**Kick-off: 120 kg robot arm**

Car-body plants, and the integrators who equip them, want a floor-standing six-axis industrial robot arm for spot-welding guns and heavy parts. We plan to sell 1,500 a year, each delivered folded on its own transport skid, which stays under it at work.

The arm carries 120 kg and reaches 2,400 mm from its turning axis to the wrist centre. The load's centre may lie 150 mm ahead of the tool flange and 100 mm off its axis. The three main axes should make 100°/s and the three wrist axes at least 150°/s. Stations stand all round, so there can be no dead sector. It should repeat within 0.5 mm and last two million moves to full reach.

If control is lost at full speed, something mechanical must still end the turn about the base. With the power off, every axis must hold its load.

Tools mount to ISO 9409-1-125-6-M10, and the floor takes M20 anchors. Our existing cabinet feeds three axes at 24 A, one at 10 A and two at 7.5 A, all 200 V three-phase, with 90 V for brakes, through three size 16 B plugs.

Ready to ship, it must fit within 3.0 × 1.5 × 2.2 m, weigh at most 2.3 t, and lift on forks of 150 × 60 mm.

It works three shifts indoors at 5 to 45 °C, among dust and weld spatter. A plant fitter must be able to change any motor without taking the arm apart.

The works cost, without cabinet, should stay under €28,000.

We machine, grind round work, hob gears, cut and bend sheet, weld, mould small plastics and paint; we don't grind gear teeth. Foundries, forges, heat treaters, extruders, spring makers and drive suppliers are all within reach.

The designer's answer:

**What the shoulder has to hold**

I start with the reach, because it sets every load. I put the shoulder 180 mm ahead of the turning axis, make the lower arm 930 mm long, and run the forearm 1,300 mm to the wrist centre, 270 mm above the elbow. With the lower arm 75° forward and the forearm 17° below level, the wrist centre stands at 180 + 898 + 1,322 = 2,400 mm.

The first choice is where the elbow's motor goes. At the elbow, a 36 kg motor and its 37 kg reducer would add 73 × 9.81 × 0.898 = 640 N m to the shoulder. I put it on the shoulder axis instead, opposite the lower arm's motor. It swings a 560 mm crank, and a rear link parallel to the lower arm tilts the forearm. The price is two more castings and a limit on the angle between arm and crank. In return the crank's tail can carry two grey-iron counterweights.

From estimated weights, the lower arm still needs about 4,800 N m at full lean. The cabinet's 24 A gives a motor of 22 N m. Through 165:1 that is 3,630 N m, or about 2,900 after losses, so the arm can't be held without help. A counterweight on the lower arm would add inertia to every move, and gas cylinders need their pressure watched. I choose two spring balancers, each pinned 250 mm above the shoulder. At 75° each pulls 9.2 kN on a lever of 250 mm, so the pair takes 4,600 N m. The drive's worst share comes at 30° to 45° of lean, about 1,400 N m.

The forearm's moment, after the counterweights, is estimated at 1,600 N m. Even if the load's whole 380 mm beyond the wrist centre came on top, at 120 × 9.81 × 0.38 = 450 N m, the same drive's 2,900 would do. So J1, J2 and J3 share one motor, and J2 and J3 share one reducer. That serves the cost limit.

I use cycloidal reducers throughout, since 0.5 mm at 2.4 m leaves no room for the backlash of a plain gear train, and they stand five times their rated torque in an emergency stop. For J2 that is 15,500 N m. The carrier's six M16 screws hold the drive's 7,000 N m peak by friction. Three 16 mm pins at 92 mm radius back them up: 15,500 / (3 × 0.092) = 56 kN each, or 280 MPa in shear, if they share it. They have 0.2 mm of play, so one may bear alone; friction then takes about 9,100 N m and leaves it 70 kN, or 350 MPa. A hardened pin shears at about 900, and the iron round it gets 225 MPa, against a proof stress of 250 in a soft grade. The lower arm hangs on its reducer alone, so I order that unit with taper roller main bearings.

**A full turn, and then a stop**

A fixed lug in the base would meet the table's dog early. Their half widths, 13 and 15 mm at about 303 mm radius, cost 5.3° each way. I let the lug slide 34 mm in a trench, which moves the stop to 181° either way and leaves ±180° to work in.

At full reach and speed, arm and rotor hold an estimated 3.4 kJ. A rubber buffer that size won't fit, so the slide carries a thin steel tube at each end that folds up. At 77 kN, friction included, over 45 mm, it takes 3.5 kJ. The tube is then replaced.

**Three motors that stay behind the elbow**

Motors in the wrist would need cables through a forearm that rolls 600°. I put all three wrist motors behind the elbow, where they also help to balance the load, and send J5 and J6 through the hollow J4 reducer on two concentric shafts. Mitre gears and spur gears in the fork's cheeks carry the drive on.

The load's centre can be 393 mm from the wrist centre, which makes 120 × 9.81 × 0.393 = 463 N m on J4 or J5, plus a little for the wrist itself. J4 gives 9 × 85 = 765 N m and J5 6.4 × 114 = 730, or about 610 and 580 after losses. J6 sees 118 N m and has about 330.

The gears run at up to 10.7 m/s, so hardening them after hobbing would leave distortion that only tooth grinding removes. We don't grind teeth, and buying it for fifteen gears a robot works against the cost. I use 42CrMo4 tempered to 300 HB beforehand and finish-hobbed. The flanks see an estimated 430 MPa rated, against 790 allowed. The mitre gears are bought, hardened and lapped in pairs.

**Castings, and where weight matters**

Base, table, turret, lower arm, crank, link and elbow housing are sand-cast ductile iron. Welded boxes would need no patterns, but at 1,500 a year the patterns are soon paid for, and cores give the hollow limbs and cable ways directly. The shapes carry draft, rounded edges and raised pads, so that only seats and mating faces are machined.

The forearm, wrist fork and wrist gearbox are aluminium A356. The forearm tube is 214 mm outside with 11 mm walls. Near its bearing about 2,700 N m acts on a section modulus of 310,000 mm³, which is 9 MPa against a fatigue strength of about 60 for A356-T6, so strength isn't the limit. In iron it would weigh 2.6 times as much, out where J3 must lift it. Aluminium is too soft for the seal and bearing there, so a hardened steel sleeve is shrunk on.

**Cables and grease**

The bundle rises through a fixed tube on the J1 axis and twists 180° each way. Wrist cables cross the shoulder between arm and crank, climb inside the lower arm and cross the elbow between its two stub pins. The motors' own leads run outside the turret's cheeks and the elbow's tail, where spatter can reach them, so there they run in sleeves of silicone-coated glass fibre. Lip seals, O-rings or liquid gasket close the grease rooms.

**Folding, building, servicing**

Leaning the lower arm 67° back lays the forearm over the turret. Fork pockets bolt to the turret far enough out for the balancers to swing past with 8 mm to spare.

Assembly goes upward: base and J1 reducer, table and turret, crank and lower arm, then the shoulder reducers from outside. Elbow, link, counterweights and forearm follow. The wrist is built on a bench and slides into the drive shafts on splines. The balancers go on with the lower arm upright. All six motors come off from outside, those with pinions taking them along. The brake leaves with its motor, so the limb must be propped first. At full lean a prop from below isn't enough: without the load the balancers lift the arm with 4,600 − (4,800 − 120 × 9.81 × 0.898) = 860 N m. J2 and J3 each need a locking pin to the turret, its size still to be worked out.

**Check against the brief**

- Load of 120 kg: met on static torque at every axis, from estimated weights.
- Reach: met at 2,400 mm, in that one pose only.
- Speed: met, but with no slack on J1. At 3,000 rpm J1 makes 100°/s and J2 109; J3 is held to 100. The wrist axes make 210, 158 and 260, and J5 is held to 150. When J4 rolls at full speed against it, a J5 pinion with 24 teeth would leave (1,440 − 35) / 57 × 6 = 148°/s, just short. So the pinion has 25, which leaves (1,500 − 35) / 57 × 6 = 154°/s, for 4% less torque.
- No dead sector: met, ±180°.
- Repeatability: to be tested.
- Two million moves: to be tested. The spring bars swing through about 400 and 420 MPa, against 490 and 550 allowed; the reducers' life isn't worked out.
- Stop on lost control: missed if the motor still pushes, and to be tested with its current cut. 3.5 kJ against 3.4 is thin, and a motor still pushing at its peak would add 7,000 × 0.148 = 1.0 kJ, which the tube can't take. That push is 7,000 / 0.303 = 23 kN, so the tubes must fold by at least 3,400 / (77 − 23) = 63 mm, plus a margin, and be tested for bowing at their new length. The slide then ends 34 + 63 = 97 mm off centre, out from under the keeper that holds it down, so trench, keeper and lid must grow too, and the battery holder beside them must make way. The first fold may peak at 105 kN, so the reducer is inspected afterwards.
- Holding without power: met. J2's and J3's brakes each hold 35 × 165 = 5,775 N m, against about 1,400 and 2,050. J4's holds 12 × 85 = 1,020 and J5's 8 × 114 = 910, against 463 and a little for the wrist, and J6's 8 × 69 = 550, against 118. J1 turns about an upright axis, so no weight drives it.
- Tool, floor and cabinet interfaces: met in size and current. The flange has six M10 threads on 125 mm, an 80 mm recess and a 10 mm pin hole. Eight M20 anchors pass through 22 mm sleeves in the skid, which stays under the robot. The panel has three size 16 B sockets, and the motors take 24, 10 and 7.5 A. The anchors' pull must still be worked out, and the sockets' contacts compared with the cabinet's plugs.
- Shipping size: met, about 2.68 × 1.31 × 1.96 m of the 3.0 × 1.5 × 2.2 allowed. Mass: met at an estimated 1.95 t of 2.3.
- Forks: met in section, the pockets are 190 × 89 mm inside, but the forks must spread to 1,050 mm between centres. Whether the buyer's trucks can is still to be asked; if not, the pockets need another place.
- Dust, spatter, three shifts and 5 to 45 °C: to be tested.
- Motor change: not safe at J2 and J3 until they can be pinned; otherwise met, with the limb propped. For J1's the forearm must also be tilted down, so that the right counterweight stands clear.
- Cost: not costed; parts and hours must be priced against the €28,000 before release. Shared motors and reducers, castings and unground gears serve it.

Two more weak spots are mine. The elbow cables loop if their free length is 10 mm too long, so their clamps are set to marks. After an emergency stop on J2 or J3 the axis must be zeroed again, since the pins have 0.2 mm of play.

The model below still has the short tubes and no locking pins. I won't release it before both are put right.

design.py (build123d, millimetres) builds the pieces and their assembly, and ends with product, the parts list, where each made piece names the folder of its shop programs. Its other words: bodies: what moves as one, the first standing still; joins: how the copies of a body hold; joints: a tree, each at 0 in the pose drawn; stops: copies that meet at the end of a range; loops: pins that close a linkage; couples: gears, screws, belts and cables; followers: pushed along until they touch; springs: their two ends; order: each copy with the way it comes from, and how far; show: about six seconds of the product at work; stands: false if it is held, hung or bolted down; mounted: what a wall, door or bench holds; pushed: stays until it is moved on; yearly: how many are made in a year; spec: the ratings, loads, sizes and flows of such a product; drives: what moves each axis; tools: tool points with their payload; harnesses: wires and cables with their ends, holds and runs, cut to length; tolerances: datums, sizes and fits that matter, by piece. Part 1 of 5:

FILE: design.py
"""Six-axis parallelogram robot, 120 kg payload and 2,400 reach, folded on its transport skid."""
import math
from collections import defaultdict, namedtuple
from contextlib import contextmanager
from dataclasses import dataclass, replace
from functools import cache

from build123d import *


# ---------------------------------------------------------------- axes and pose
SKID_H = 101.6
SHOULDER_X, SHOULDER_Z = 180, 1030  # J2 and J3, from J1 and the base's underside
ARM_L = 930  # lower arm and rear link, pivot to pivot
CRANK_L = 560  # crank and elbow tail, pivot to pivot
FORE_RISE, FORE_L = 270, 1300  # elbow to the forearm's axis, and along it to the wrist centre
FLANGE_X = 230  # wrist centre to the tool flange
ARM_LEAN, FORE_TILT = 67, 2  # the pose: lower arm back from upright, forearm up from level
ARM_FORWARD, FORE_UP, FORE_DOWN = 75, 30, 105  # ends of travel
RIGHT, LEFT = -1, 1
SIDES = (RIGHT, LEFT)

# ---------------------------------------------------------------- shop standards
DRAFT = 1.5
FIT = 0.04  # taken off a pilot or a shaft that slides in
PRESS = 0.05  # added to a shaft that is pressed in
SEAT_PLAY = 0.06  # added to a milled seat for a reducer's pilot (H8)
BEARING_PRESS = 0.01  # interference of a bearing's ring in its housing (M7) or on its journal (k5); a ball bearing with both rings tight has C3 clearance
HUB_SHRINK = 0.02  # taken off the bore of a hub that is shrunk onto a journal (P6); the fit alone bears three times the peak torque
LEAD = 0.5  # lead-in chamfer
PITCH = {3: 0.5, 4: 0.7, 5: 0.8, 6: 1, 8: 1.25, 10: 1.5, 12: 1.75, 16: 2, 20: 2.5}
TAP_DRILL = {3: 2.5, 4: 3.3, 5: 4.2, 6: 5, 8: 6.8, 10: 8.5, 12: 10.2, 16: 14, 20: 17.5}
CLEARANCE = {3: 3.4, 4: 4.5, 5: 5.5, 6: 6.6, 8: 9, 10: 11, 12: 13.5, 16: 17.5, 20: 24}
COUNTERBORE = {4: 8, 5: 10, 6: 11, 8: 15, 10: 18, 12: 20, 16: 26, 20: 40}
HEAD_D = {3: 5.5, 4: 7, 5: 8.5, 6: 10, 8: 13, 10: 16, 12: 18, 16: 24, 20: 30}
HEX_KEY = {3: 2.5, 4: 3, 5: 4, 6: 5, 8: 6, 10: 8, 12: 10, 16: 14, 20: 17}
SUNK_HEAD = 2.24  # ISO 10642 head, in thread diameters
Key = namedtuple("Key", "w h length sunk")  # DIN 6885 A; sunk: depth in the shaft
MAIN_KEY, MOTOR_KEY, CROSS_KEY, CORE_KEY = Key(10, 8, 40, 5), Key(8, 7, 32, 4), Key(8, 7, 22, 4), Key(5, 5, 25, 3)
SLEEVE_KEY = Key(5, 5, 16, 3)  # shallow, for the thin walls of hollow shafts
CIRCLIPS = {15: (14.3, 1, 1.1), 30: (28.6, 1.5, 1.6), 40: (37.5, 1.75, 1.85), 50: (47, 2, 2.15)}  # DIN 471: groove, ring thickness, groove width
BORE_CLIPS = {35: (37, 1.5, 1.6), 40: (42.5, 1.75, 1.85), 52: (55, 2, 2.15), 75: (78, 2.5, 2.65)}  # DIN 472, likewise
Ring = namedtuple("Ring", "bore od w")  # a bearing, bush or seal
LOW = (Align.CENTER, Align.CENTER, Align.MIN)
# Cap screws are of class 12.9 and go in with thread locker, which also seals the threads that open into a grease room.
# The flat joints of the grease rooms are closed with liquid gasket, where no O-ring is drawn.


def housed(ring):
    """A taper bearing's cup may sit tighter, since its play is set afterwards."""
    return round(ring.od - (PRESS if hasattr(ring, "cup") else BEARING_PRESS), 2)


def seat_for(r):
    return round(2 * r + SEAT_PLAY, 2)


def journal(ring):
    return hub_seat(ring.bore)


def hub_seat(d):
    return round(d + BEARING_PRESS, 2)


def shrunk(d):
    return round(d - HUB_SHRINK, 2)


# ---------------------------------------------------------------- planes and patterns
def level(z, x=0, y=0, way=1):
    """A plane that faces up (way 1) or down (-1)."""
    return Plane((x, y, z), (1, 0, 0), (0, 0, way))


def flank(side, out=0, x=0, z=0):
    """A plane that faces right or left, so far out from the middle."""
    return Plane((x, side * out, z), (1, 0, 0), (0, side, 0))


def facing(x, y=0, z=0, way=1):
    """A plane that faces forward (way 1) or back (-1)."""
    return Plane((x, y, z), (0, 1, 0), (way, 0, 0))


def side_view(y=0):
    """The plane for outlines in x and z; it faces right."""
    return Plane.XZ.offset(-y)


def on_flank(side, spots):
    return [(x, -side * z) for x, z in spots]


def polar(r, angle, x=0, y=0):
    return (x + r * math.cos(math.radians(angle)), y + r * math.sin(math.radians(angle)))


def circle_of(count, r, start=None):
    return [polar(r, (180 / count if start is None else start) + 360 * k / count) for k in range(count)]


def grid(us, vs):
    return [(u, v) for u in us for v in vs]


def rect(u0, u1, v0, v1, r=0):
    return [(u0, v0, r), (u1, v0, r), (u1, v1, r), (u0, v1, r)]


def square(size, r=0, u=0, v=0):
    return rect(u - size / 2, u + size / 2, v - size / 2, v + size / 2, r)


def octagon(flats, diagonal, r=0):
    """A square with its corners cut off, so far across them."""
    a, b = flats / 2, diagonal / math.sqrt(2) - flats / 2
    return [(u, v, r) for u, v in ((a, -b), (a, b), (b, a), (-b, a), (-a, b), (-a, -b), (-b, -a), (b, -a))]


def both_halves(half):
    return half + [(p[0], -p[1], *p[2:]) for p in reversed(half) if p[1]]


# ---------------------------------------------------------------- sketches and features
def outline(corners, plane=Plane.XY):
    """A sketch through corners (u, v), or (u, v, radius) where they are rounded."""
    spots, bends = [Vector(c[0], c[1]) for c in corners], []
    for k, (corner, at) in enumerate(zip(corners, spots)):
        r = corner[2] if len(corner) > 2 else 0
        if not r:
            bends.append([at])
            continue
        back, on = (spots[k - 1] - at).normalized(), (spots[(k + 1) % len(spots)] - at).normalized()
        half = math.acos(back.dot(on)) / 2
        bends.append([at + back * (r / math.tan(half)), at + (back + on).normalized() * (r / math.sin(half) - r), at + on * (r / math.tan(half))])
    edges = []
    for bend, following in zip(bends, bends[1:] + bends[:1]):
        if len(bend) == 3:
            edges.append(Edge.make_three_point_arc(*bend))
        if (following[0] - bend[-1]).length > 1e-6:
            edges.append(Edge.make_line(bend[-1], following[0]))
    return plane * Face(Wire(edges))


def prism(corners, plane, height, mode=Mode.ADD):
    """An outline extruded along its plane's normal."""
    return extrude(outline(corners, plane), amount=abs(height), dir=plane.z_dir * math.copysign(1, height), mode=mode)


def across(corners, y0, y1, mode=Mode.ADD):
    """An outline in x and z, extruded from y0 to y1."""
    return prism(corners, side_view(y0), y0 - y1, mode)


def drafted(corners, plane, height, edge=0, draft=DRAFT):
    """A cast boss: an outline raised with draft, its far edge rounded."""
    way = plane.z_dir * math.copysign(1, height)
    solid = Solid.extrude(outline(corners, plane), way * abs(height))
    walls = [f for f in solid.faces() if abs(f.normal_at().dot(way)) < 0.5]
    solid = solid.draft(walls, Plane(plane.origin, z_dir=way), draft)
    return solid.fillet(edge, solid.faces().sort_by(Axis(plane.origin, way))[-1].edges()) if edge else solid


def slab(corners, y0, y1, edge, parting=0):
    """A cast body with an outline in x and z, drafted both ways from its parting."""
    return [drafted(corners, side_view(parting), parting - y, edge) for y in (y0, y1)]


def turned(profile, plane=Plane.XY, mode=Mode.ADD):
    """A profile of (radius, height) revolved about its plane's normal."""
    return revolve(outline(profile, Plane(plane.origin, plane.x_dir, -plane.y_dir)), Axis(plane.origin, plane.z_dir), mode=mode)


def drum(r, z0, z1, plane=Plane.XY, mode=Mode.ADD, bore=0):
    return turned(rect(bore / 2, r, z0, z1), plane, mode)


def boss(plane, d, depth):
    """A round cast pad whose face is the plane."""
    turned([(0, -depth), (d / 2 + 0.1 * depth, -depth), (d / 2, 0, 1.5), (0, 0)], plane)


def stepped(start, outside, inside=(), lead=LEAD):
    """A turned profile: from start, each (diameter, up to) outside and inside, with a lead-in on every standing edge."""
    def run(steps):
        return [(d / 2, z) for (d, end), (_, begin) in zip(steps, [(0, start), *steps]) for z in (begin, end)]
    corners, profile = run(outside) + run(inside or [(0, outside[-1][1])])[::-1], []
    for k, corner in enumerate(corners):
        at = Vector(*corner)
        back, on = Vector(*corners[k - 1]) - at, Vector(*corners[(k + 1) % len(corners)]) - at
        if corner[0] and on.cross(back).Z > 0 and min(back.length, on.length) > 3.2 * lead:
            profile += [tuple(at + v.normalized() * lead)[:2] for v in (back, on)]
        else:
            profile.append(corner)
    return profile


def crowned(z, x0, x1, half, r, crown):
    """A link's section at z: flat sides, front and back crowned, corners rounded."""
    flat = half - r
    big = (crown**2 + flat**2) / (2 * crown)
    lean, edges, ends = math.degrees(math.asin(flat / big)), [], []
    for x, way in ((x1, 1), (x0, -1)):
        def spot(side, angle):
            u, v = polar(r, angle, -crown - r, flat)
            return Vector(x + way * u, way * side * v, z)
        edges += [Edge.make_three_point_arc(spot(-1, 90), spot(-1, 55), spot(-1, lean)), Edge.make_three_point_arc(spot(-1, lean), (x, 0, z), spot(1, lean)),
                  Edge.make_three_point_arc(spot(1, lean), spot(1, 55), spot(1, 90))]
        ends += [spot(-1, 90), spot(1, 90)]
    return Face(Wire([*edges[:3], Edge.make_line(ends[1], ends[2]), *edges[3:], Edge.make_line(ends[3], ends[0])]))


def evenly(rows, count):
    """Rows at even steps, on curves that pass through the given ones and never overshoot."""
    rates = [[(v - u) / (b[0] - a[0]) for u, v in zip(a, b)] for a, b in zip(rows, rows[1:])]
    still = [1] + [0] * (len(rows[0]) - 1)
    slopes, out = [still, *([2 * p * q / (p + q) if p * q > 0 else 0 for p, q in zip(a, b)] for a, b in zip(rates, rates[1:])), still], []
    for i in range(count):
        z = rows[0][0] + (rows[-1][0] - rows[0][0]) * i / (count - 1)
        k = max(j for j in range(len(rows) - 1) if rows[j][0] <= z)
        h = rows[k + 1][0] - rows[k][0]
        t = (z - rows[k][0]) / h
        out.append([(1 + 2 * t) * (1 - t) ** 2 * a + t * (1 - t) ** 2 * h * p + t * t * (3 - 2 * t) * b + t * t * (t - 1) * h * q
                    for a, b, p, q in zip(rows[k], rows[k + 1], slopes[k], slopes[k + 1])])
    return out


# A drilled hole starts on a plane and goes in against its normal. tap, thread: size and depth; sink: countersink's diameter.
Drill = namedtuple("Drill", "plane d depth tap thread flat sink reamed", defaults=(0, 0, False, 0, False))
# A machined seat: from a plane inward, each (diameter, down to). The last step may run out into a cored room.
Seat = namedtuple("Seat", "plane steps")


def moved_to(plane, spot, height=0):
    return Plane(plane.from_local_coords((*spot, height)), plane.x_dir, plane.z_dir)


def tap_holes(plane, spots, size, thread, through=False):
    return [Drill(moved_to(plane, s), TAP_DRILL[size], thread + (4 if through else 2) * PITCH[size], size, thread + 2 * PITCH[size] * through) for s in spots]


def tap_each(planes, size, thread, through=False):
    return [h for plane in planes for h in tap_holes(plane, [(0, 0)], size, thread, through)]


def grease_ways(planes, depth):
    return tap_each(planes, 6, 10) + [Drill(plane, 4, depth) for plane in planes]


def dowel_holes(plane, spots, d, depth):
    return [Drill(moved_to(plane, s), d, depth, reamed=True) for s in spots]


@dataclass(frozen=True)
class Bolts:
    """A screwed joint. The plane is its face and looks toward the heads, which sit grip above it, sunk so deep."""
    plane: Plane
    spots: list
    size: int
    length: float
    grip: float
    sunk: float = 0
    countersunk: bool = False

    def on(self, plane):
        return replace(self, plane=plane)

    def heads(self):
        return [moved_to(self.plane, s, self.grip) for s in self.spots]

    def clear(self):
        bores = [Drill(p.offset(self.sunk), COUNTERBORE[self.size], self.sunk, flat=True) for p in self.heads() if self.sunk]
        return bores + [Drill(p, CLEARANCE[self.size], self.grip + 0.2, sink=SUNK_HEAD * self.size * self.countersunk) for p in self.heads()]

    def tapped(self, through=0):
        return tap_holes(self.plane, self.spots, self.size, through or math.ceil(self.length - self.grip + 1.5 * PITCH[self.size]), bool(through))


def drill(holes):
    """Drills, countersinks and taps."""
    def tool(h):
        r, mouth = h.d / 2, (h.tap or h.d) / 2
        profile = [(0, 0), (h.sink / 2, 0), (mouth, mouth - h.sink / 2)] if h.sink else [(0, 0), (mouth, 0)]
        profile += [(mouth, -h.thread), (r, -h.thread)] if h.tap else []
        profile += [(r, -h.depth), (0, -h.depth - (0 if h.flat else r / math.tan(math.radians(59))))]
        return h.plane * Solid.revolve(outline(profile, Plane.XZ), 360, Axis.Z)
    for flat in (True, False):
        if tools := [tool(h) for h in holes if h.flat == flat]:
            add(tools, mode=Mode.SUBTRACT)


def bore(seats):
    """Bores seats, each with a lead-in."""
    for plane, steps in seats:
        walls = [(d / 2, -z) for (d, end), (_, begin) in zip(steps, [(0, LEAD), *steps]) for z in (begin, end)]
        turned([(0, 0), (steps[0][0] / 2 + LEAD, 0), *walls, (0, -steps[-1][1])], plane, Mode.SUBTRACT)


def key_place(key, d, z):
    """The floor of a shaft's keyway."""
    return Plane((d / 2 - key.sunk, 0, z), (0, 0, 1), (1, 0, 0))


def key_seats(seats):
    for key, d, z in seats:
        prism(rect(-key.length / 2, key.length / 2, -key.w / 2, key.w / 2, key.w / 2), key_place(key, d, z), key.h, Mode.SUBTRACT)


def keyway_top(key, d):
    return d / 2 + key.h - key.sunk + 0.3


def keyway(key, d, z0, z1):
    prism(rect(0, keyway_top(key, d), -key.w / 2, key.w / 2), level(z0), z1 - z0, Mode.SUBTRACT)


def clip_grooves(grooves):
    """Each groove is (shaft, the face that its ring holds, the way from there to the ring)."""
    for d, z, way in grooves:
        drum(d / 2 + 1, *sorted((z, z + way * CIRCLIPS[d][2])), mode=Mode.SUBTRACT, bore=CIRCLIPS[d][0])


def bore_groove(d, z):
    """For the circlip that lies on a bearing whose face is at z."""
    drum(BORE_CLIPS[d][0] / 2, z, z + BORE_CLIPS[d][2], mode=Mode.SUBTRACT)


# Each tooth is thinned by the backlash. The spur gears run at up to 10.7 m/s, so no quench may follow their last cut, and no machine here grinds teeth:
# they are of 42CrMo4 that is quenched and tempered to 300 HB beforehand, and are finish-hobbed to grade 7 on their ground bores.
# Their flanks bear 790 MPa for good, and get 430 at most from the rated torques and 650 from the peaks
PRESSURE_ANGLE, BACKLASH = 20, 0.07


def tooth_half_angle(module, teeth, r, backlash=BACKLASH):
    """Half an involute tooth's thickness at radius r, in degrees."""
    pressure = math.radians(PRESSURE_ANGLE)
    here = math.acos(min(1, module * teeth / 2 * math.cos(pressure) / r))
    return math.degrees((math.pi * module / 2 - backlash) / (module * teeth) + math.tan(pressure) - pressure - math.tan(here) + here)


def gear_sketch(module, teeth, backlash=BACKLASH):
    pitch, step = module * teeth / 2, 360 / teeth
    radii = (pitch - 0.9 * module, pitch, pitch + module)
    root, halves = pitch - 1.25 * module, [tooth_half_angle(module, teeth, r, backlash) for r in radii]
    foot, edges = halves[0] + math.degrees(0.24 * module / root), []
    for k in range(teeth):
        rising, falling = ([polar(r, k * step + way * a) for r, a in zip((root, *radii), (foot, *halves))] for way in (-1, 1))
        edges += [Edge.make_line(*rising[:2]), Edge.make_three_point_arc(*rising[1:]), Edge.make_three_point_arc(rising[3], polar(radii[2], k * step), falling[3]),
                  Edge.make_three_point_arc(*falling[:0:-1]), Edge.make_line(falling[1], falling[0]), Edge.make_line(falling[0], polar(root, (k + 1) * step - foot))]
    return Face(Wire(edges))


def cut_teeth(module, teeth, z0, z1):
    extrude(level(z0 - 1) * gear_sketch(module, teeth), amount=z1 - z0 + 2, dir=(0, 0, 1), mode=Mode.INTERSECT)


# ================================================================ standard parts
def hex_socket(flats, top, depth):
    prism(circle_of(6, flats / math.sqrt(3)), level(top), -depth, Mode.SUBTRACT)


@cache
def make_screw(size, length, countersunk=False):
    r, tip = size / 2, min(0.6, 0.12 * size)
    shank = [(0, -length), (r - tip, -length), (r, tip - length)]
    with BuildPart() as screw:
        if countersunk:
            turned([*shank, (r, r - SUNK_HEAD * r), (SUNK_HEAD * r, 0), (0, 0)])
            hex_socket(HEX_KEY[size] - 1, 0, 0.44 * size)
        else:
            head = HEAD_D[size] / 2
            turned([*shank, (r, 0), (head, 0), (head, 0.9 * size), (0.88 * head, size), (0, size)])
            hex_socket(HEX_KEY[size], size, 0.55 * size)
    return screw.part


@cache
def make_set_screw(size, length):
    with BuildPart() as screw:
        turned([(0, -length), (size / 2 - 0.6, -length), (size / 2, 0.6 - length), (size / 2, 0), (0, 0)])
        hex_socket(size / 2, 0, 0.39 * length)
    return screw.part


@cache
def make_ring(ring):
    """A washer, bush or drawn-cup needle bearing."""
    with BuildPart() as part:
        drum(ring.od / 2, 0, ring.w, bore=ring.bore)
    return part.part


NUT_FLATS, NUT_H, NUT_INSERT = 30, 18, 6  # M20, with a nylon insert


@cache
def make_piston_nut():
    with BuildPart() as nut:
        prism(circle_of(6, NUT_FLATS / math.sqrt(3), 0), Plane.XY, NUT_H)
        turned([(10, 0), (NUT_FLATS / 2, 0), (NUT_FLATS / 2 + 3, 2.4), (NUT_FLATS / 2 + 3, NUT_H - 2.4), (NUT_FLATS / 2, NUT_H), (10, NUT_H)], mode=Mode.INTERSECT)
        turned([(10, NUT_H), (14.1, NUT_H), (12, NUT_H + NUT_INSERT), (10, NUT_H + NUT_INSERT)])
    return nut.part


DOWEL_D, DOWEL_L, DOWEL_SLIP = 8, 20, 8.03
DRIVE_PIN_D, DRIVE_PIN_L, DRIVE_PIN_TIGHT, DRIVE_PIN_SLIP = 16.01, 40, 15.97, 16.03  # a hardened dowel (m6), the hole that it is pressed into (R7) and the one that it slides into (F7)
PIN_ZONE = 0.06  # the true position of a pin's reamed hole
WIDE_DOWEL_SLIP = 8.07  # for a pair of dowels that stand far apart
CARRIER_PIN_PLAY = 0.2  # a bought carrier goes onto a pilot and three pins at once; its screws' friction carries the drive's peak, and the pins only a crash


@cache
def make_dowel(d, length):
    with BuildPart() as pin:
        turned(stepped(0, [(d, length)]))
    return pin.part


@cache
def make_key(key):
    with BuildPart() as part:
        with BuildSketch():
            SlotOverall(key.length, key.w)
        extrude(amount=key.h)
    return part.part


@cache
def make_circlip(d):
    groove, thick, _ = CIRCLIPS[d]
    wide = 0.1 * d + 0.6
    with BuildPart() as clip:
        with BuildSketch():
            with Locations((0.2 * wide, 0)):
                Circle(groove / 2 + 0.8 * wide)
            with Locations(*[polar(groove / 2 + 0.7 * wide, 180 + a) for a in (-15, 15)]):
                Circle(0.6 * wide)
                Circle(0.28 * wide, mode=Mode.SUBTRACT)
            Circle(groove / 2, mode=Mode.SUBTRACT)
            Rectangle(d, wide, align=(Align.MAX, Align.CENTER), mode=Mode.SUBTRACT)
        extrude(amount=thick)
    return clip.part


@cache
def make_bore_clip(d):
    groove, thick, _ = BORE_CLIPS[d]
    wide = 0.08 * d + 0.6
    with BuildPart() as clip:
        with BuildSketch():
            Circle(groove / 2)
            with Locations((-0.2 * wide, 0)):
                Circle(groove / 2 - 0.8 * wide, mode=Mode.SUBTRACT)
            with Locations(*[polar(groove / 2 - 0.8 * wide, 180 + a) for a in (-20, 20)]):
                Circle(0.6 * wide)
                Circle(0.28 * wide, mode=Mode.SUBTRACT)
            Rectangle(d, 2 * wide, align=(Align.MAX, Align.CENTER), mode=Mode.SUBTRACT)
        extrude(amount=thick)
    return clip.part


@cache
def make_snap_ring(ring):
    """An open ring without lugs, for a bore that has no room for a circlip."""
    with BuildPart() as clip:
        with BuildSketch():
            Circle(ring.od / 2)
            Circle(ring.bore / 2, mode=Mode.SUBTRACT)
            Rectangle(ring.od, ring.od / 6, align=(Align.MAX, Align.CENTER), mode=Mode.SUBTRACT)
        extrude(amount=ring.w)
    return clip.part


@cache
def make_inner_ring(ring):
    """A radial bearing's inner ring with its row of balls or rollers."""
    r, h, w = ring.bore / 2, (ring.od - ring.bore) / 2, ring.w
    with BuildPart() as part:
        turned([(r, 0), (r + 0.3 * h, 0), (r + 0.3 * h, 0.25 * w), (r + 0.78 * h - FIT, 0.25 * w, 0.18 * w), (r + 0.78 * h - FIT, 0.75 * w, 0.18 * w), (r + 0.3 * h, 0.75 * w), (r + 0.3 * h, w), (r, w)])
    return part.part


@cache
def make_outer_ring(ring):
    r, h, w = ring.od / 2, (ring.od - ring.bore) / 2, ring.w
    with BuildPart() as part:
        drum(r, 0, w, bore=2 * (r - 0.32 * h))
        turned(rect(r - 0.9 * h, r - 0.22 * h, 0.25 * w - FIT, 0.75 * w + FIT, 0.18 * w), mode=Mode.SUBTRACT)
    return part.part


# A taper roller bearing: bore, outside, width in all, of cone and of cup, corner, roller diameter and count, angles of raceway and roller, the cones' apex, and from there to the roller
Taper = namedtuple("Taper", "bore od w cone cup corner roller count angle lean apex reach")


@cache
def make_taper_cup(t):
    """The outer ring, its back on z = 0."""
    slope = math.tan(math.radians(t.angle))
    with BuildPart() as cup:
        turned([(0.04 - t.apex * slope, 0), (t.od / 2, 0, t.corner), (t.od / 2, t.cup), (0.04 + (t.cup - t.apex) * slope, t.cup)])
    return cup.part


@cache
def make_taper_cone(t):
    """The inner ring with rollers and cage, its back at the full width."""
    taper, lean = math.radians(t.angle - t.lean), math.radians(t.lean)
    low, high, long = t.w - 0.87 * t.cone, t.w - 0.19 * t.cone, 0.68 * t.cone
    r_low, r_high = ((z - t.apex) * math.tan(lean - taper) + 0.05 for z in (low, high))
    cage, flare, lip, rib = (t.bore + t.od) / 4 + 0.2 * t.roller, 0.41 * t.cone * math.tan(lean), 0.12 * t.roller, 0.35 * t.roller
    with BuildPart() as cone:
        with Locations((0, 0, (low + high) / 2)):
            Cone(cage - flare, cage + flare, 0.82 * t.cone)
            Cone(cage - flare - lip, cage + flare - lip, 0.82 * t.cone, mode=Mode.SUBTRACT)
        with Locations(*[Rot(0, 0, 360 * k / t.count) * Pos(0, 0, t.apex) * Rot(0, t.lean, 0) * Pos(0, 0, t.reach) for k in range(t.count)]):
            Cone((t.reach - long / 2) * math.tan(taper), (t.reach + long / 2) * math.tan(taper), long)
        turned([(t.bore / 2, t.w - t.cone), (r_low + lip, t.w - t.cone), (r_low + lip, low), (r_low, low), (r_high, high), (r_high + rib, high), (r_high + rib, t.w), (t.bore / 2, t.w, t.corner)])
    return cone.part


@cache
def make_seal(ring):
    r, h, w = ring.bore / 2, (ring.od - ring.bore) / 2, ring.w
    section = [(1, 0), (1, 1), (0.75, 1), (0.75, 0.3), (0.35, 0.3), (0.35, 0.92), (0.2, 0.92), (0, 0.76), (0, 0.68), (0.16, 0.3), (0.16, 0)]
    with BuildPart() as seal:
        turned([(r + a * h, b * w) for a, b in section])
    return seal.part


@cache
def make_sealing_cap(ring):
    """A rubber-coated steel cup that closes a bore; its floor is on z = 0."""
    with BuildPart() as cap:
        turned(stepped(0, [(ring.od, ring.w)]))
        drum(ring.bore / 2, 2, ring.w, mode=Mode.SUBTRACT)
    return cap.part


BUFFER_D, BUFFER_H, BUFFER_STUD = 48, 25, 16  # M10 stud


@cache
def make_buffer():
    with BuildPart() as buffer:
        turned([(0, -BUFFER_STUD), (5, -BUFFER_STUD), (5, 0), (BUFFER_D / 2, 0), (BUFFER_D / 2, BUFFER_H, 5), (0, BUFFER_H)])
    return buffer.part


NIPPLE_THREAD, OUTLET_THREAD = 5.5, 6  # M6


@cache
def make_grease_plug():
    """It is taken out while grease is pumped in, so that no seal is blown."""
    return make_set_screw(6, OUTLET_THREAD)


@cache
def make_grease_nipple():
    with BuildPart() as nipple:
        turned([(0, -NIPPLE_THREAD), (3, -NIPPLE_THREAD), (3, 3), (2.4, 4.4), (2.4, 5.8), (3.25, 6.8), (3.25, 7.9), (1.6, 10.5), (0, 10.5)])
        prism(circle_of(6, 4), Plane.XY, 3)
    return nipple.part


PORT, PORT_THREAD = 16, 9


@cache
def make_port_plug():
    with BuildPart() as plug:
        turned(stepped(-PORT_THREAD, [(PORT, 0), (22, 3)]))
        prism(circle_of(6, 17 / math.sqrt(3)), level(3), 7)
    return plug.part


Standoff = namedtuple("Standoff", "size length stud flats")
BOARD_POST, LID_POST = Standoff(3, 10, 6, 5.5), Standoff(6, 65, 10, 10)


@cache
def make_standoff(post):
    with BuildPart() as part:
        prism(circle_of(6, post.flats / math.sqrt(3)), Plane.XY, post.length)
        drum(post.size / 2, -post.stud, 0)
        drum(post.size / 2, post.length - post.stud - 2, post.length, mode=Mode.SUBTRACT)
    return part.part


CLIP_BAND, CLIP_W, CLIP_FOOT = 2.8, 15, 2.2


def clip_eye(d):
    """The bundle's axis, from a P-clip's screw."""
    return (-d / 2 - 9, 0, d / 2 + CLIP_BAND + 1)


@cache
def make_p_clip(d):
    x, _, z = clip_eye(d)
    with BuildPart() as clip:
        with BuildSketch(Plane.XZ):
            with Locations((x, z)):
                Circle(d / 2 + CLIP_BAND)
            Polygon((x, 1), (-9, 1), (-7.5, 0), (7.5, 0), (7.5, CLIP_FOOT), (-6, CLIP_FOOT), (x, 6), align=None)
            with Locations((x, z)):
                Circle(d / 2, mode=Mode.SUBTRACT)
        extrude(amount=CLIP_W / 2, both=True)
        drum(3.2, 0, 3, mode=Mode.SUBTRACT)
    return clip.part


# ================================================================ servo motors
# The flange's face is z = 0 and the shaft points to +z
Motor = namedtuple("Motor", "name flats length cap pilot circle screw shaft reach key end_screw kg")
MAIN_MOTOR = Motor("AC servo motor 4.6 kW, 22 N m up to 2000 rpm, 3000 rpm at most, 200 V 24 A, 90 V brake of 35 N m, absolute encoder, oil seal", 174, 415, 60, 114.3, 200, 12, 35, 60, MAIN_KEY, 10, 36)
ROLL_MOTOR = Motor("AC servo motor 2.7 kW 9 N m 3000 rpm 200 V 10 A, 90 V brake of 12 N m, absolute encoder, oil seal", 142, 388, 58, 110, 165, 10, 24, 50, MOTOR_KEY, 8, 20)
WRIST_MOTOR = Motor("AC servo motor 2 kW 6.4 N m 3000 rpm 200 V 7.5 A, 90 V brake of 8 N m, absolute encoder, oil seal", 100, 272, 52, 95, 115, 8, 24, 50, MOTOR_KEY, 8, 7.5)
MOTOR_FLANGE, MOTOR_PILOT, MOTOR_COLLAR, MOTOR_WALL = 18, 4, 6, 7
BRAKE_L, SOCKET_H, SOCKET_THREAD = 42, 16, 10
CAP_RIM, CAP_SCREW, CAP_FLUTE_R = 8, 4, 6  # four screws hold the cap by its rim, each at the foot of a flute
# A circular connector: its size, the socket's thread and flange, and of its elbow plug the body, the height and reach of the cable's way out, and the bend
Connector = namedtuple("Connector", "name thread flange d rise reach bend")
M23, M40 = Connector("M23", 28, 36, 32, 72, 58, 22), Connector("M40", 40, 48, 41, 72, 66, 26)


def motor_connectors(m):
    """For the power, and for the encoder."""
    return (M40 if m is MAIN_MOTOR else M23, M23)


def motor_sockets(m):
    """The power socket on the frame and the encoder socket on the cap."""
    return [Plane((m.flats / 2, 0, m.cap - m.length + way * (c.flange / 2 + 6)), (0, 0, 1), (1, 0, 0)) for c, way in zip(motor_connectors(m), (1, -1))]


def motor_bolts(m, plane):
    return Bolts(plane, circle_of(4, m.circle / 2), m.screw, {12: 40, 10: 35, 8: 35}[m.screw], MOTOR_FLANGE)


def motor_bearing(m):
    return Ring(m.shaft + 6, 2 * m.shaft + 14, 16)


def motor_seal(m):
    """It sits flush in the pilot, and keeps the gears' grease from the winding and the brake."""
    return Ring(motor_bearing(m).bore - FIT, m.shaft + 21, 7)


def motor_bearing_heights(m):
    return (-20, m.cap - m.length + BRAKE_L + 12)


def motor_socket(m, k):
    plane, c = motor_sockets(m)[k], motor_connectors(m)[k]
    prism(square(c.flange, 4), plane.offset(-5), 9)
    drum(c.thread / 2, 0, SOCKET_H, plane)


def winding_span(m):
    return motor_bearing_heights(m)[1] + 26, -32


@cache
def make_motor_frame(m):
    back, shield = m.cap - m.length, motor_bearing_heights(m)[1]
    with BuildPart() as frame:
        prism(octagon(m.flats, m.circle + 2.4 * m.screw, 4), Plane.XY, -MOTOR_FLANGE)
        prism(octagon(m.flats, m.flats, 3), level(-MOTOR_FLANGE), back + MOTOR_FLANGE)
        turned(stepped(-2, [(m.pilot - FIT, MOTOR_PILOT)]))
        motor_socket(m, 0)
        for spot in circle_of(4, m.flats / 2 + 2):  # notches in the rear shield
            drum(CAP_FLUTE_R, 0, 22, level(back, *spot), Mode.SUBTRACT)
        for z0, z1 in ((shield + 16, -22), (back + 8, shield)):
            drum(m.flats / 2 - MOTOR_WALL, z0, z1, mode=Mode.SUBTRACT)
        drum(motor_bearing(m).od / 2, shield, -4, mode=Mode.SUBTRACT)
        drum(m.shaft / 2 + 3.5, back, MOTOR_PILOT, mode=Mode.SUBTRACT)
        drum(motor_seal(m).od / 2, MOTOR_PILOT - motor_seal(m).w, MOTOR_PILOT, mode=Mode.SUBTRACT)
        drill(motor_bolts(m, level(0, way=-1)).clear())
    return frame.part


@cache
def make_motor_stator(m):
    z0, z1 = winding_span(m)
    with BuildPart() as stator:
        drum(m.flats / 2 - MOTOR_WALL, z0 + 18, z1 - 18, bore=0.55 * m.flats + 1.6)
        turned(rect(0.3 * m.flats, 0.42 * m.flats, z0, z1, 6))
    return stator.part


def rotor_end_hole(m):
    return tap_holes(level(m.reach), [(0, 0)], m.end_screw, 20)


@cache
def make_motor_rotor(m):
    z0, z1 = winding_span(m)
    back, seat = m.cap - m.length, motor_bearing(m).bore - FIT
    with BuildPart() as rotor:
        turned(stepped(back - 22, [(12, back + 2), (seat, z0 + 18), (0.55 * m.flats, z1 - 18), (seat, MOTOR_COLLAR), (m.shaft - FIT, m.reach)]))
        key_seats([(m.key, m.shaft, (m.reach + MOTOR_COLLAR) / 2)])
        drill(rotor_end_hole(m))
    return rotor.part


@cache
def make_motor_brake(m):
    z, d = m.cap - m.length + 8, 0.8 * m.flats
    with BuildPart() as brake:
        turned(stepped(z, [(d, z + 26), (d - 14, z + 34), (d, z + BRAKE_L - 2)], [(m.shaft + 7, z + BRAKE_L - 2)]))
    return brake.part


@cache
def make_motor_encoder(m):
    back = m.cap - m.length
    with BuildPart() as encoder:
        turned(stepped(back - 36, [(62, back - 3), (78, back)]))
        drum(6.2, back - 24, back, mode=Mode.SUBTRACT)
    return encoder.part


@cache
def make_motor_cap(m):
    back = m.cap - m.length
    with BuildPart() as cap:
        prism(octagon(m.flats, m.flats, 12), level(back), -CAP_RIM)
        add(drafted(octagon(m.flats - 5, m.flats - 5, 14), level(back - CAP_RIM), CAP_RIM - m.cap, 7, 2))
        motor_socket(m, 1)
        prism(octagon(m.flats - 18, m.flats - 18, 12), level(back), -CAP_RIM / 2, Mode.SUBTRACT)
        prism(octagon(m.flats - 18, m.flats - 28, 12), level(back), 4 - m.cap, Mode.SUBTRACT)
        for x, y in circle_of(4, m.flats / 2 - 5):
            drum(CAP_FLUTE_R, -m.cap, -CAP_RIM, level(back, x, y), Mode.SUBTRACT)
            drum(HEAD_D[CAP_SCREW] / 2, -CAP_RIM - CAP_SCREW, -CAP_RIM, level(back, x, y))
            prism(circle_of(6, HEX_KEY[CAP_SCREW] / math.sqrt(3)), level(back - CAP_RIM - CAP_SCREW, x, y), 2, Mode.SUBTRACT)
    return cap.part


@cache
def make_elbow_plug(c):
    """Its coupling ring screws onto a socket at z = 0; the cable leaves along +x."""
    with BuildPart() as plug:
        with BuildLine(Plane.XZ):
            FilletPolyline((0, 18), (0, c.rise), (c.reach - 16, c.rise), radius=c.bend)
        with BuildSketch(level(18)):
            Circle(c.d / 2)
        sweep()
        turned(stepped(0, [(c.d + 5, 20)], lead=1.5))
        turned(stepped(c.reach - 22, [(c.d + 3, c.reach - 8), (c.d - 12, c.reach)], lead=1.5), facing(0, 0, c.rise))
        drum(c.thread / 2, 0, SOCKET_THREAD, mode=Mode.SUBTRACT)
    return plug.part


COUPLER_L = 70


def make_tool_coupler():
    """An M23 cable socket; the cable enters at z = 0."""
    with BuildPart() as coupler:
        turned(stepped(0, [(20, 14), (M23.thread, COUPLER_L - 12), (23, COUPLER_L)], lead=1))
        drum(10, COUPLER_L - 12, COUPLER_L, mode=Mode.SUBTRACT)
    return coupler.part


# ================================================================ cycloidal reducers
# Units that a reducer maker builds to the robot maker's order, input shafts included, so their sizes are in no catalogue
# The carrier's face is z = 0 and the unit reaches to +z. Radii: carrier, room inside the case, case, flange, input
Reducer = namedtuple("Reducer", "name ratio length carrier room case flange case_z flange_z input cranks case_screws carrier_screws grams")
J1_REDUCER = Reducer("hollow cycloidal reducer 60:1, 4900 N m", 60, 162, 170, 200, 225, 266, (12, 162), (126, 162), 55, 115, (16, 250, 16), (9, 140, 16), (49000, 52000, 30000, 2600, 4600, 550, 5500))
# The lower arm hangs on the J2 reducer alone, so this unit's main bearings are a pair of taper roller bearings
ARM_REDUCER = Reducer("cycloidal reducer 165:1, 3100 N m, its carrier on taper rollers for a tilting moment of 11 kN m with 40 kN across", 165, 100, 112, 128, 138, 162, (20, 90), (66, 90), 26, 64, (16, 150, 12), (6, 92, 16), (8600, 18500, 6100, 470, 800, 80, 1200))
J4_REDUCER = Reducer("hollow cycloidal reducer 31.5:1, 900 N m", 31.5, 75, 76, 85, 102, 120, (8, 75), (15, 35), 28, 54, (12, 111, 8), (6, 63, 10), (6300, 4600, 2000, 230, 270, 30, 1400))
J5_REDUCER = Reducer("cycloidal reducer 57:1, 600 N m", 57, 60, 56, 66, 74, 91.5, (7, 60), (49, 60), 18, 36, (12, 83, 8), (6, 44, 10), (2300, 2300, 930, 85, 190, 20, 620))
J6_REDUCER = Reducer("cycloidal reducer 31:1, 400 N m", 31, 68, 49, 56, 62, 80, (7, 68), (50, 62), 9, 27, (12, 71, 6), (6, 41, 8), (1900, 2300, 860, 75, 125, 13, 280))
ECCENTRIC, CARRIER_COLLAR = 1.2, 2  # the cranks' throw; the collars that preload the main bearings against the case
GREASE_WAYS, GREASE_WAY_D, OUTLET_DEPTH = {ARM_REDUCER: 300, J5_REDUCER: 180, J6_REDUCER: 180}, TAP_DRILL[6], 10  # the way to each outlet, midway between two of the carrier's screws


def case_bolts(g, plane, length, extra=0):
    count, r, size = g.case_screws
    return Bolts(plane, circle_of(count, r), size, length, g.flange_z[1] - g.flange_z[0] + extra)


def carrier_spots(g):
    count, r, _ = g.carrier_screws
    return [polar(r, third + a) for third in (0, 120, 240) for a in ((42, 78) if count == 6 else (42, 60, 78))]


def carrier_dowels(g):
    """With the screws' friction they bear an emergency stop, five times the reducer's rated torque."""
    return circle_of(3, g.carrier - DOWEL_D, 0)


def drive_pin_spots(g):
    """On J2 and J3 they bear an emergency stop of 15,500 N m with no help from friction: 56 kN each, which is 280 MPa in shear and 180 on the iron."""
    return circle_of(3, g.carrier_screws[1], 0)


def drive_pin_holes(g, face, d=DRIVE_PIN_TIGHT):
    return dowel_holes(face, drive_pin_spots(g), d, DRIVE_PIN_L / 2 + 1)


def grease_spot(g, turn=0):
    return polar(g.carrier_screws[1], GREASE_WAYS[g] + turn)


def grease_passage(g):
    """J1's spent grease sinks through the carrier, past the planets and through a window in the discs to the drain in the base.

    In the closed reducers fresh grease comes from behind, goes a third of the way round past the planets, and leaves through the discs and the carrier's face."""
    z = reducer_layers(g)
    if g in GREASE_WAYS:
        return [Drill(level(g.length, *grease_spot(g, 120)), GREASE_WAY_D, g.length - z[5] + 1), Drill(level(0, *grease_spot(g), way=-1), GREASE_WAY_D, z[4])]
    window = Drill(level(z[4], DRAIN_AT[0], DRAIN_AT[1] - DRAIN_D), 3 * DRAIN_D + 2, z[4] - z[2] - 0.2, flat=True)
    inlet = Drill(level(g.length, *polar(g.cranks, 60)), DRAIN_D, g.length - z[5] + 1)
    return [inlet, window, Drill(level(0, *DRAIN_AT, way=-1), DRAIN_D, z[2] + 1)] if g is J1_REDUCER else []


def far_outlet(g, face, rim):
    """The plug's place in the rim of the piece that a carrier drives, and the two holes that lead there from the face between them."""
    way = face.from_local_coords(polar(1, GREASE_WAYS[g])) - face.origin
    outlet = Plane(face.offset(-OUTLET_DEPTH).origin + way * rim, face.z_dir, way)
    return outlet, [Drill(moved_to(face, grease_spot(g)), GREASE_WAY_D, OUTLET_DEPTH + 4), Drill(outlet, GREASE_WAY_D, min(rim - g.carrier_screws[1] + 4, 14 * GREASE_WAY_D - 0.5), 6, OUTLET_THREAD + 2)]


def carrier_bolts(g, plane, length):
    """Screws that pass through the carrier from behind, their heads sunk in it."""
    size = g.carrier_screws[2]
    return Bolts(plane, carrier_spots(g), size, length, g.length - size - 1, size + 1)


def reducer_layers(g):
    """Heights of: seal, first bearing, first disc, second disc, planets, second bearing, and its end."""
    z0, z1 = g.case_z
    return [z0 + round(f * (z1 - z0)) for f in (0, 0.12, 0.3, 0.46, 0.62, 0.74, 0.92)]


def reducer_bearing(g):
    z = reducer_layers(g)
    return Ring(2 * g.carrier + 2 * FIT, 2 * g.room, z[2] - z[1] - 1)


def reducer_seal(g):
    z = reducer_layers(g)
    return Ring(2 * g.carrier - FIT, 2 * g.room, z[1] - z[0] - CARRIER_COLLAR - 0.5)


def make_reducer_case(g, holes):
    (z0, z1), (f0, f1), z = g.case_z, g.flange_z, reducer_layers(g)
    with BuildPart() as case:
        turned(stepped(z0, [(2 * g.case - FIT, f0), (2 * g.flange - FIT, f1)] + [(2 * g.case - FIT, z1)] * (z1 > f1),
                       [(2 * g.room, z[2] - 1), (2 * g.room - 6, z[5]), (2 * g.room, z1)]))
        drill(holes)
    return case.part


def make_reducer_carrier(g, holes):
    z = reducer_layers(g)
    with BuildPart() as carrier:
        for z0, collar, z1 in ((0, z[1] - CARRIER_COLLAR, z[2]), (z[5], z[5] + reducer_bearing(g).w, g.length)):
            turned(stepped(z0, [(2 * g.carrier - FIT, z1)], [(2 * g.input + 2 * FIT, z1)]))
            drum((g.carrier + g.room) / 2, collar, collar + CARRIER_COLLAR, bore=2 * g.carrier - 2)
        if "hollow" not in g.name:
            drum(g.input + 2, 0, 5)
        with Locations(*[(x, y, z[2]) for x, y in carrier_spots(g)]):
            Cylinder(0.8 * g.carrier_screws[2], z[5] - z[2], align=LOW)
        with Locations(*[(x, y, z[1]) for x, y in circle_of(3, g.cranks, 0)]):
            Cylinder(g.cranks / 6, z[6] - z[1], align=LOW, mode=Mode.SUBTRACT)
        drill(holes + grease_passage(g))
    return carrier.part


@cache
def make_reducer_discs(g):
    """Both cycloid discs, thrown opposite ways."""
    z = reducer_layers(g)
    with BuildPart() as discs:
        for way, z0, z1 in ((1, z[2] + 0.5, z[3]), (-1, z[3], z[4] - 0.5)):
            drum(g.room - 3.2 - ECCENTRIC, z0, z1, level(0, way * ECCENTRIC))
        drum(g.input + 3, z[2], z[4], mode=Mode.SUBTRACT)
        for spots, r in ((carrier_spots(g), 0.8 * g.carrier_screws[2] + 2 * ECCENTRIC), (circle_of(3, g.cranks, 0), g.cranks / 4)):
            with Locations(*[(x, y, z[2]) for x, y in spots]):
                Cylinder(r, z[4] - z[2], align=LOW, mode=Mode.SUBTRACT)
        drill(grease_passage(g))
    return discs.part


@cache
def make_reducer_crank(g):
    """An eccentric shaft with its planet."""
    z = reducer_layers(g)
    with BuildPart() as crank:
        turned(stepped(z[1], [(g.cranks / 3, z[2]), (g.cranks / 2, z[4]), (2 * (g.cranks - g.input) - 0.4, z[5] - 1), (g.cranks / 3, z[6])]))
    return crank.part


def input_collar(g, plane=Plane.XY):
    """It runs between the carrier and the planets, and holds the input endwise."""
    z = reducer_layers(g)
    drum(g.input + 2, z[2] + 0.05, z[4] - 0.05, plane, bore=2 * g.input - 4)


# ================================================================ skid
RUNNER_X, RUNNER_Y, SKID_WALL = (-690, 1330), 490, 4.76
DECK_X, DECK_T = (-670, 550), 25.4
DECK_HALF, CROSS_SIZE = RUNNER_Y - SKID_H / 2, SKID_H - DECK_T
CROSS_X = (-630, -60, 510)  # under the deck
ANCHOR_X, ANCHOR_SLEEVE = (*CROSS_X, RUNNER_X[1] - 50), Ring(22.225, 31.75, SKID_H)  # eight M20 floor anchors, set from above through welded sleeves at the cross tubes and near the runners' front ends
FLOOR_HOLES = [Drill(plane, 32, 8, flat=True) for x in ANCHOR_X for plane in (level(0, x, way=-1), level(SKID_H, x))]
LOCATOR, LOCATOR_T = [(-428, 95), (-428, 335), (-535, 318, 20), (-540, 205, 20)], 15.88
LOCATOR_HOLE = Drill(level(LOCATOR_T, -508, 300), 17.5, LOCATOR_T + 1)

# ================================================================ base
BASE_R, BASE_REAR, BASE_HALF, BASE_H, BASE_TOP, BASE_WALL = 287, -420, 284, 190, 220, 16
BASE_FOOT, FOOT_T = both_halves([(314, 175, 30), (298, 320, 25), (190, 320, 60), (10, 294, 200), (-225, 294, 40), (-272, 358, 25), (BASE_REAR + 2, 358, 25)]), 27
BASE_NOSE = rect(100, 306, -168, 168, 14)
WELL_R, WELL_MOUTH, WELL_FLOOR, WELL_UNDER = 264, 240, 105, 72  # the reducer's well
J1_Z = WELL_FLOOR - 5
TUBE_D, TUBE_BORE, TUBE_Z, TUBE_BOND = 75, 66.675, (82, 348), 0.15  # cable tube, and its play for the retaining compound that holds and seals it
LINER_BORE, LINER_PLAY, LINER_LIP = 47.625, 0.5, 3  # a plastic liner hangs in it by its lip
LINER_NECK_D, LINER_TOP = 52, 420  # its neck leads the bundle past the J1 motor's plate, flange and screws
PANEL_T, PANEL_Z, PANEL_HALF = 6.35, (18, 186), 278
PANEL_WINDOW = rect(-256, 256, 40, 166, 15)
PANEL_FACE = Plane((BASE_REAR, 0, 0), (0, -1, 0), (-1, 0, 0))  # seen from behind: u to the robot's right, v up
Module = namedtuple("Module", "pin spots")  # a contact module: its pins' diameter and places
POWER_MODULE, LIGHT_MODULE, SIGNAL_MODULE = Module(4, grid((-12, -4, 4, 12), [0])), Module(2.5, grid((-12, -4, 4, 12), (-3, 3))), Module(1.6, grid(range(-10, 11, 4), (-3, 3)))
MODULE_PITCH, SOCKET_Z = 14.7, 103
MODULE_PLACES = [(k - 1.5) * MODULE_PITCH for k in range(4)]  # in each housing's frame
PANEL_SOCKETS = {"Arm power socket": (228, SOCKET_Z), "Wrist power socket": (168, SOCKET_Z), "Panel socket": (108, SOCKET_Z)}
SOCKET_MODULES = {"Arm power socket": [POWER_MODULE] * 3 + [LIGHT_MODULE], "Wrist power socket": [LIGHT_MODULE] * 3 + [Module(0, [])], "Panel socket": [SIGNAL_MODULE] * 4}
HOUSING_W, HOUSING_L, HOUSING_H, HOUSING_FLANGE, HOUSING_CUT = 43, 113, 28, 4, (35, 82)  # heavy-duty bulkhead housing, size 16 B
BOARD_AT, BOARD_SIZE, BOARD_T = (-150, 103), (150, 80), 1.6
BOARD_HOLES = grid((-69, 0, 69), (-34, 34))
LID_X, LID_Y, LID_T, LID_BEND = (-392, -271), (-112, 234), 1.9, 2
LID_CUT_R, LID_LINTEL_X, LID_WINDOW = 327, -313, (-352, 12, 52)  # the J1 dog passes the top, and through a window in the right flange: its back, and how far down it starts and ends
LID_POSTS = [(-368, -90), (-281, 221)]
HOLDER_AT, HOLDER_SIZE, CELL_D, CELL_L, CELL_PITCH = (-352, 156), (72, 146, 23), 33, 61, 35
BATTERY_HOLE = (-294, 203)
# J1's stop, under the lid: the table's dog drags a slide along a trench, until one of the slide's two tubes meets the trench's end, 1 degree past half a turn either way.
# The tube bears the drive's peak torque unharmed. In an overrun it folds up at 65 kN, or 77 with the slide's friction: 23 kN m over 45 mm or 8.5 degrees.
# That takes 3.5 kJ, and at full reach, load and speed arm and rotor hold 3.4. The tube, which retaining compound holds in the slide, is then renewed
CRUSH_TUBE, CRUSH_SUNK = Ring(26.95, 31.75, 70), 6
LUG_HALF, LUG_T, LUG_TOP, SLIDE_TRAVEL = 13, 24, 227, 34
SLIDE_X, SLIDE_Y, SLIDE_Z, SLIDE_SHOULDER = (-334, -291), (-LUG_HALF, 77), (146, BASE_H - 1), 204
TRENCH_Y = tuple(y + side * (CRUSH_TUBE.w - CRUSH_SUNK + SLIDE_TRAVEL) for side, y in zip(SIDES, SLIDE_Y))
TRENCH_PLAY = 1  # a side, since the trench stays as cast
TRENCH = rect(SLIDE_X[0] - TRENCH_PLAY, SLIDE_X[1] + TRENCH_PLAY, *TRENCH_Y, 4)
TRENCH_WALL = rect(SLIDE_X[0] - BASE_WALL, -WELL_R - 1, TRENCH_Y[0] - 20, TRENCH_Y[1] + 20, 14)
STOP_Z, STOP_UNDER, STOP_PAD = BASE_H + 1, 160, rect(-386, SLIDE_X[0], -22, 78, 8)
KEEPER, KEEPER_T = rect(-384, SLIDE_X[1] - LUG_T - 6, -20, 76, 4), 25.4  # it holds the slide down
KEEPER_BOLTS = Bolts(level(STOP_Z), grid([-350], (-4, 28, 60)), 12, 45, KEEPER_T)

DRAIN_AT, DRAIN_D, DRAIN_Z = (-66, -142), 10, 62  # under the reducer's carrier
DRAIN_PORT, WELL_PORT = flank(RIGHT, BASE_HALF + 10, DRAIN_AT[0], DRAIN_Z), flank(RIGHT, BASE_HALF + 4, 13, 168)  # J1's grease outlet; a sight hole onto its seal
AIR_PORT = (48, 80)  # in the panel, plugged until a tool needs air
ANCHOR_WASHER, EARTH_WASHER = Ring(21, 37, 3), Ring(6.4, 12, 1.6)
ANCHOR_BOLTS = Bolts(level(0), both_halves([(262, 222), (215, 282), (-305, 333), (-380, 333)]), 20, 50, FOOT_T - 2, 7)
J1_CARRIER_BOLTS = Bolts(level(J1_Z, way=-1), carrier_spots(J1_REDUCER), 16, 50, J1_Z - WELL_UNDER - 2, 4)
PANEL_BOLTS = Bolts(PANEL_FACE, grid((-266, 0, 266), (30, 176)), 6, 16, PANEL_T)
HOUSING_BOLTS = Bolts(PANEL_FACE.offset(PANEL_T), [(u + a, v + b) for u, v in PANEL_SOCKETS.values() for a, b in grid((-16, 16), (-51.5, 51.5))], 4, 10, HOUSING_FLANGE)
EARTH_BOLT = Bolts(Plane((BASE_REAR, 0, 0), (0, 1, 0), (1, 0, 0)), [(-50, 140)], 6, 8, 1.6)
BASE_EARTH_BOLT = Bolts(facing(-282, -110, 105, -1), [(0, 0)], 6, 12, EARTH_WASHER.w)  # on a bare boss behind the panel
BRACKET_BOLTS = Bolts(level(BASE_H), grid((-369, -346), [-228]), 6, 12, 0)  # they close the threads for a cable bracket
TAG_BOLTS = Bolts(flank(RIGHT, BASE_HALF + 1.1), grid((-157, -105), [145]), 4, 10, 0)  # they close the threads for a tag
LID_BOLTS = Bolts(level(BASE_H + LID_POST.length), LID_POSTS, 6, 10, LID_T)
HOLDER_BOLTS = Bolts(level(BASE_H, *HOLDER_AT), [(0, -CELL_PITCH), (0, CELL_PITCH)], 4, 10, 2)
BOARD_PLANE = Plane((BASE_REAR + BOARD_POST.length, -BOARD_AT[0], BOARD_AT[1]), (0, 1, 0), (1, 0, 0))
BASE_CLIP = Plane((-225, 28, WELL_UNDER), (0, 1, 0), (0, 0, -1))
BASE_PAD_X = -240
BASE_SEATS = [Seat(level(WELL_FLOOR), [(seat_for(J1_REDUCER.carrier), WELL_FLOOR - J1_Z), (TUBE_D, WELL_FLOOR - TUBE_Z[0])])]
BASE_HOLES = (ANCHOR_BOLTS.clear() + J1_CARRIER_BOLTS.clear() + PANEL_BOLTS.tapped() + HOLDER_BOLTS.tapped() + tap_holes(level(BASE_H), LID_POSTS, 6, BASE_WALL, True)
              + tap_each([BASE_CLIP], 6, 12) + [Drill(level(BASE_H, *BATTERY_HOLE), 16, BASE_WALL + 2, sink=19)]
              + [h for s in SIDES for h in tap_holes(flank(s, BASE_HALF + 8), on_flank(s, [(BASE_PAD_X, 115), (BASE_PAD_X, 165)]), 10, 16)]
              + KEEPER_BOLTS.tapped() + BRACKET_BOLTS.tapped(BASE_WALL) + TAG_BOLTS.tapped()
              + BASE_EARTH_BOLT.tapped() + tap_each([DRAIN_PORT, WELL_PORT], PORT, 18, True)
              + [Drill(DRAIN_PORT, TAP_DRILL[PORT], DRAIN_AT[1] - DRAIN_PORT.origin.Y + DRAIN_D), Drill(level(J1_Z, *DRAIN_AT), DRAIN_D, J1_Z - DRAIN_Z)])


def box_tube(w, h, wall, plane, length):
    prism(rect(-w / 2, w / 2, -h / 2, h / 2, 2 * wall), plane, length)
    prism(rect(wall - w / 2, w / 2 - wall, wall - h / 2, h / 2 - wall, wall), plane, length, Mode.SUBTRACT)


@cache
def make_runner():
    with BuildPart() as runner:
        box_tube(SKID_H, SKID_H, SKID_WALL, facing(RUNNER_X[0], 0, SKID_H / 2), RUNNER_X[1] - RUNNER_X[0])
        drill(FLOOR_HOLES)
    return runner.part


@cache
def make_anchor_sleeve():
    with BuildPart() as sleeve:
        drum(ANCHOR_SLEEVE.od / 2, 0, ANCHOR_SLEEVE.w, bore=ANCHOR_SLEEVE.bore)
    return sleeve.part


@cache
def make_cross_tube():
    with BuildPart() as tube:
        box_tube(CROSS_SIZE, CROSS_SIZE, SKID_WALL, flank(LEFT, -DECK_HALF), 2 * DECK_HALF)
    return tube.part


DECK_HOLES = ANCHOR_BOLTS.on(level(DECK_T)).tapped(DECK_T)


def make_deck():
    with BuildPart() as deck:
        prism(rect(*DECK_X, -DECK_HALF, DECK_HALF), Plane.XY, DECK_T)
        drill(DECK_HOLES)
    return deck.part


@cache
def make_locating_plate():
    with BuildPart() as plate:
        prism(LOCATOR, Plane.XY, LOCATOR_T)
        drill([LOCATOR_HOLE])
    return plate.part


@cache
def base_skin():
    with BuildPart() as skin:
        add(drafted(BASE_FOOT, Plane.XY, FOOT_T, 4))
        turned([(0, 0), (BASE_R + 4, 0), (BASE_R, BASE_H + 10, 6), (BASE_R - 12, BASE_H + 11, 3), (BASE_R - 13, BASE_TOP, 3), (0, BASE_TOP)])
        add(drafted(rect(BASE_REAR - 20, -20, -BASE_HALF - 4, BASE_HALF + 4, 12), Plane.XY, BASE_H, 6, 1.2))
        add(drafted(BASE_NOSE, Plane.XY, BASE_H, 6))
        add(drafted(rect(BASE_PAD_X - 22, BASE_PAD_X + 22, -BASE_HALF - 9, BASE_HALF + 9, 8), level(10), BASE_H - 14, 2, 1.05))
        add(drafted(rect(-412, -376, -BASE_HALF - 21, BASE_HALF + 21, 8), level(10), 70, 4))
        add(drafted(rect(DRAIN_AT[0] - 20, DRAIN_AT[0] + 20, -BASE_HALF - 11, -BASE_HALF + 20, 5), level(10), DRAIN_Z + 12, 3))
        add(drafted(STOP_PAD, level(BASE_H - 1), STOP_Z - BASE_H + 1, draft=3))
        add(drafted(TRENCH, level(SLIDE_Z[0]), STOP_Z - SLIDE_Z[0], draft=-1.1), mode=Mode.SUBTRACT)
        split(bisect_by=facing(BASE_REAR), keep=Keep.TOP)
    return skin.part


@cache
def base_room():
    """The hollow underside and the connector box"""
    with BuildPart() as room:
        prism(rect(BASE_REAR + 18, -110, BASE_WALL - BASE_HALF, BASE_HALF - BASE_WALL, 20), level(-30), BASE_H - BASE_WALL + 30)
        prism(rect(150, 286, -148, 148, 14), level(-30), BASE_H - BASE_WALL + 30)
        turned([(0, WELL_UNDER), (WELL_R + BASE_WALL, WELL_UNDER, 12), (WELL_R + BASE_WALL, BASE_H), (0, BASE_H)], mode=Mode.SUBTRACT)
        turned([(0, -30), (BASE_R - 22, -30), (BASE_R - 22, WELL_UNDER, 8), (TUBE_BORE / 2 + 1, WELL_UNDER, 8), (TUBE_BORE / 2 + 1, WELL_FLOOR), (WELL_R, WELL_FLOOR, 8),
                (WELL_R, BASE_H - 14, 10), (WELL_MOUTH, BASE_H + 10, 10), (WELL_MOUTH, BASE_TOP + 30), (0, BASE_TOP + 30)])
        prism(PANEL_WINDOW, PANEL_FACE.offset(2), -30)
        prism(STOP_PAD, level(STOP_UNDER), 20, Mode.SUBTRACT)
        prism(TRENCH_WALL, level(BASE_H), SLIDE_Z[0] - BASE_WALL - BASE_H, Mode.SUBTRACT)
        across(rect(DRAIN_AT[0] - 16, DRAIN_AT[0] + 16, DRAIN_Z - 16, WELL_UNDER + 16, 12), -BASE_HALF, DRAIN_AT[1] + 24, Mode.SUBTRACT)
        drum(11, -40, 0, BASE_EARTH_BOLT.plane, Mode.SUBTRACT)
    return room.part


def make_base():
    with BuildPart() as base:
        add(base_skin())
        add(base_room(), mode=Mode.SUBTRACT)
        bore(BASE_SEATS)
        drill(BASE_HOLES)
    return base.part


def make_cable_tube():
    with BuildPart() as tube:
        turned(stepped(0, [(TUBE_D - TUBE_BOND, TUBE_Z[1] - TUBE_Z[0])], [(TUBE_BORE, TUBE_Z[1] - TUBE_Z[0])], 1))
    return tube.part


def make_tube_liner():
    foot, top = TUBE_Z[0] + 1 - TUBE_Z[1], LINER_TOP - TUBE_Z[1]
    with BuildPart() as liner:
        turned(stepped(foot, [(TUBE_BORE - LINER_PLAY, 0), (TUBE_D - 1, LINER_LIP), (LINER_NECK_D, top)], [(LINER_BORE, top)]))
        for z, way, flare in ((foot, 1, 7), (top, -1, 1)):  # bell mouths
            turned([(0, z), (LINER_BORE / 2 + flare, z), (LINER_BORE / 2, z + 3 * way * flare), (0, z + 3 * way * flare)], mode=Mode.SUBTRACT)
    return liner.part


SLIDE_SEATS = [Seat(flank(side, side * y, sum(SLIDE_X) / 2, sum(SLIDE_Z) / 2), [(CRUSH_TUBE.od + TUBE_BOND, CRUSH_SUNK)]) for side, y in zip(SIDES, SLIDE_Y)]
SLIDE_SIDE = [(SLIDE_Y[0], SLIDE_Z[0]), (SLIDE_Y[1], SLIDE_Z[0]), (SLIDE_Y[1], SLIDE_SHOULDER), (LUG_HALF, SLIDE_SHOULDER), (LUG_HALF, LUG_TOP), (SLIDE_Y[0], LUG_TOP)]


def slide_blank():
    with BuildPart() as blank:
        prism(rect(*SLIDE_X, *SLIDE_Y), level(SLIDE_Z[0]), SLIDE_Z[1] - SLIDE_Z[0])
        prism(SLIDE_SIDE, facing(SLIDE_X[1]), -LUG_T)
    return blank.part


def make_stop_slide():
    with BuildPart() as slide:
        add(slide_blank())
        bore(SLIDE_SEATS)
    return slide.part


@cache
def make_crush_tube():
    with BuildPart() as tube:
        drum(CRUSH_TUBE.od / 2, 0, CRUSH_TUBE.w, bore=CRUSH_TUBE.bore)
    return tube.part


KEEPER_HOLES = KEEPER_BOLTS.on(Plane.XY).clear()


def make_stop_keeper():
    with BuildPart() as keeper:
        prism(KEEPER, Plane.XY, KEEPER_T)
        drill(KEEPER_HOLES)
    return keeper.part
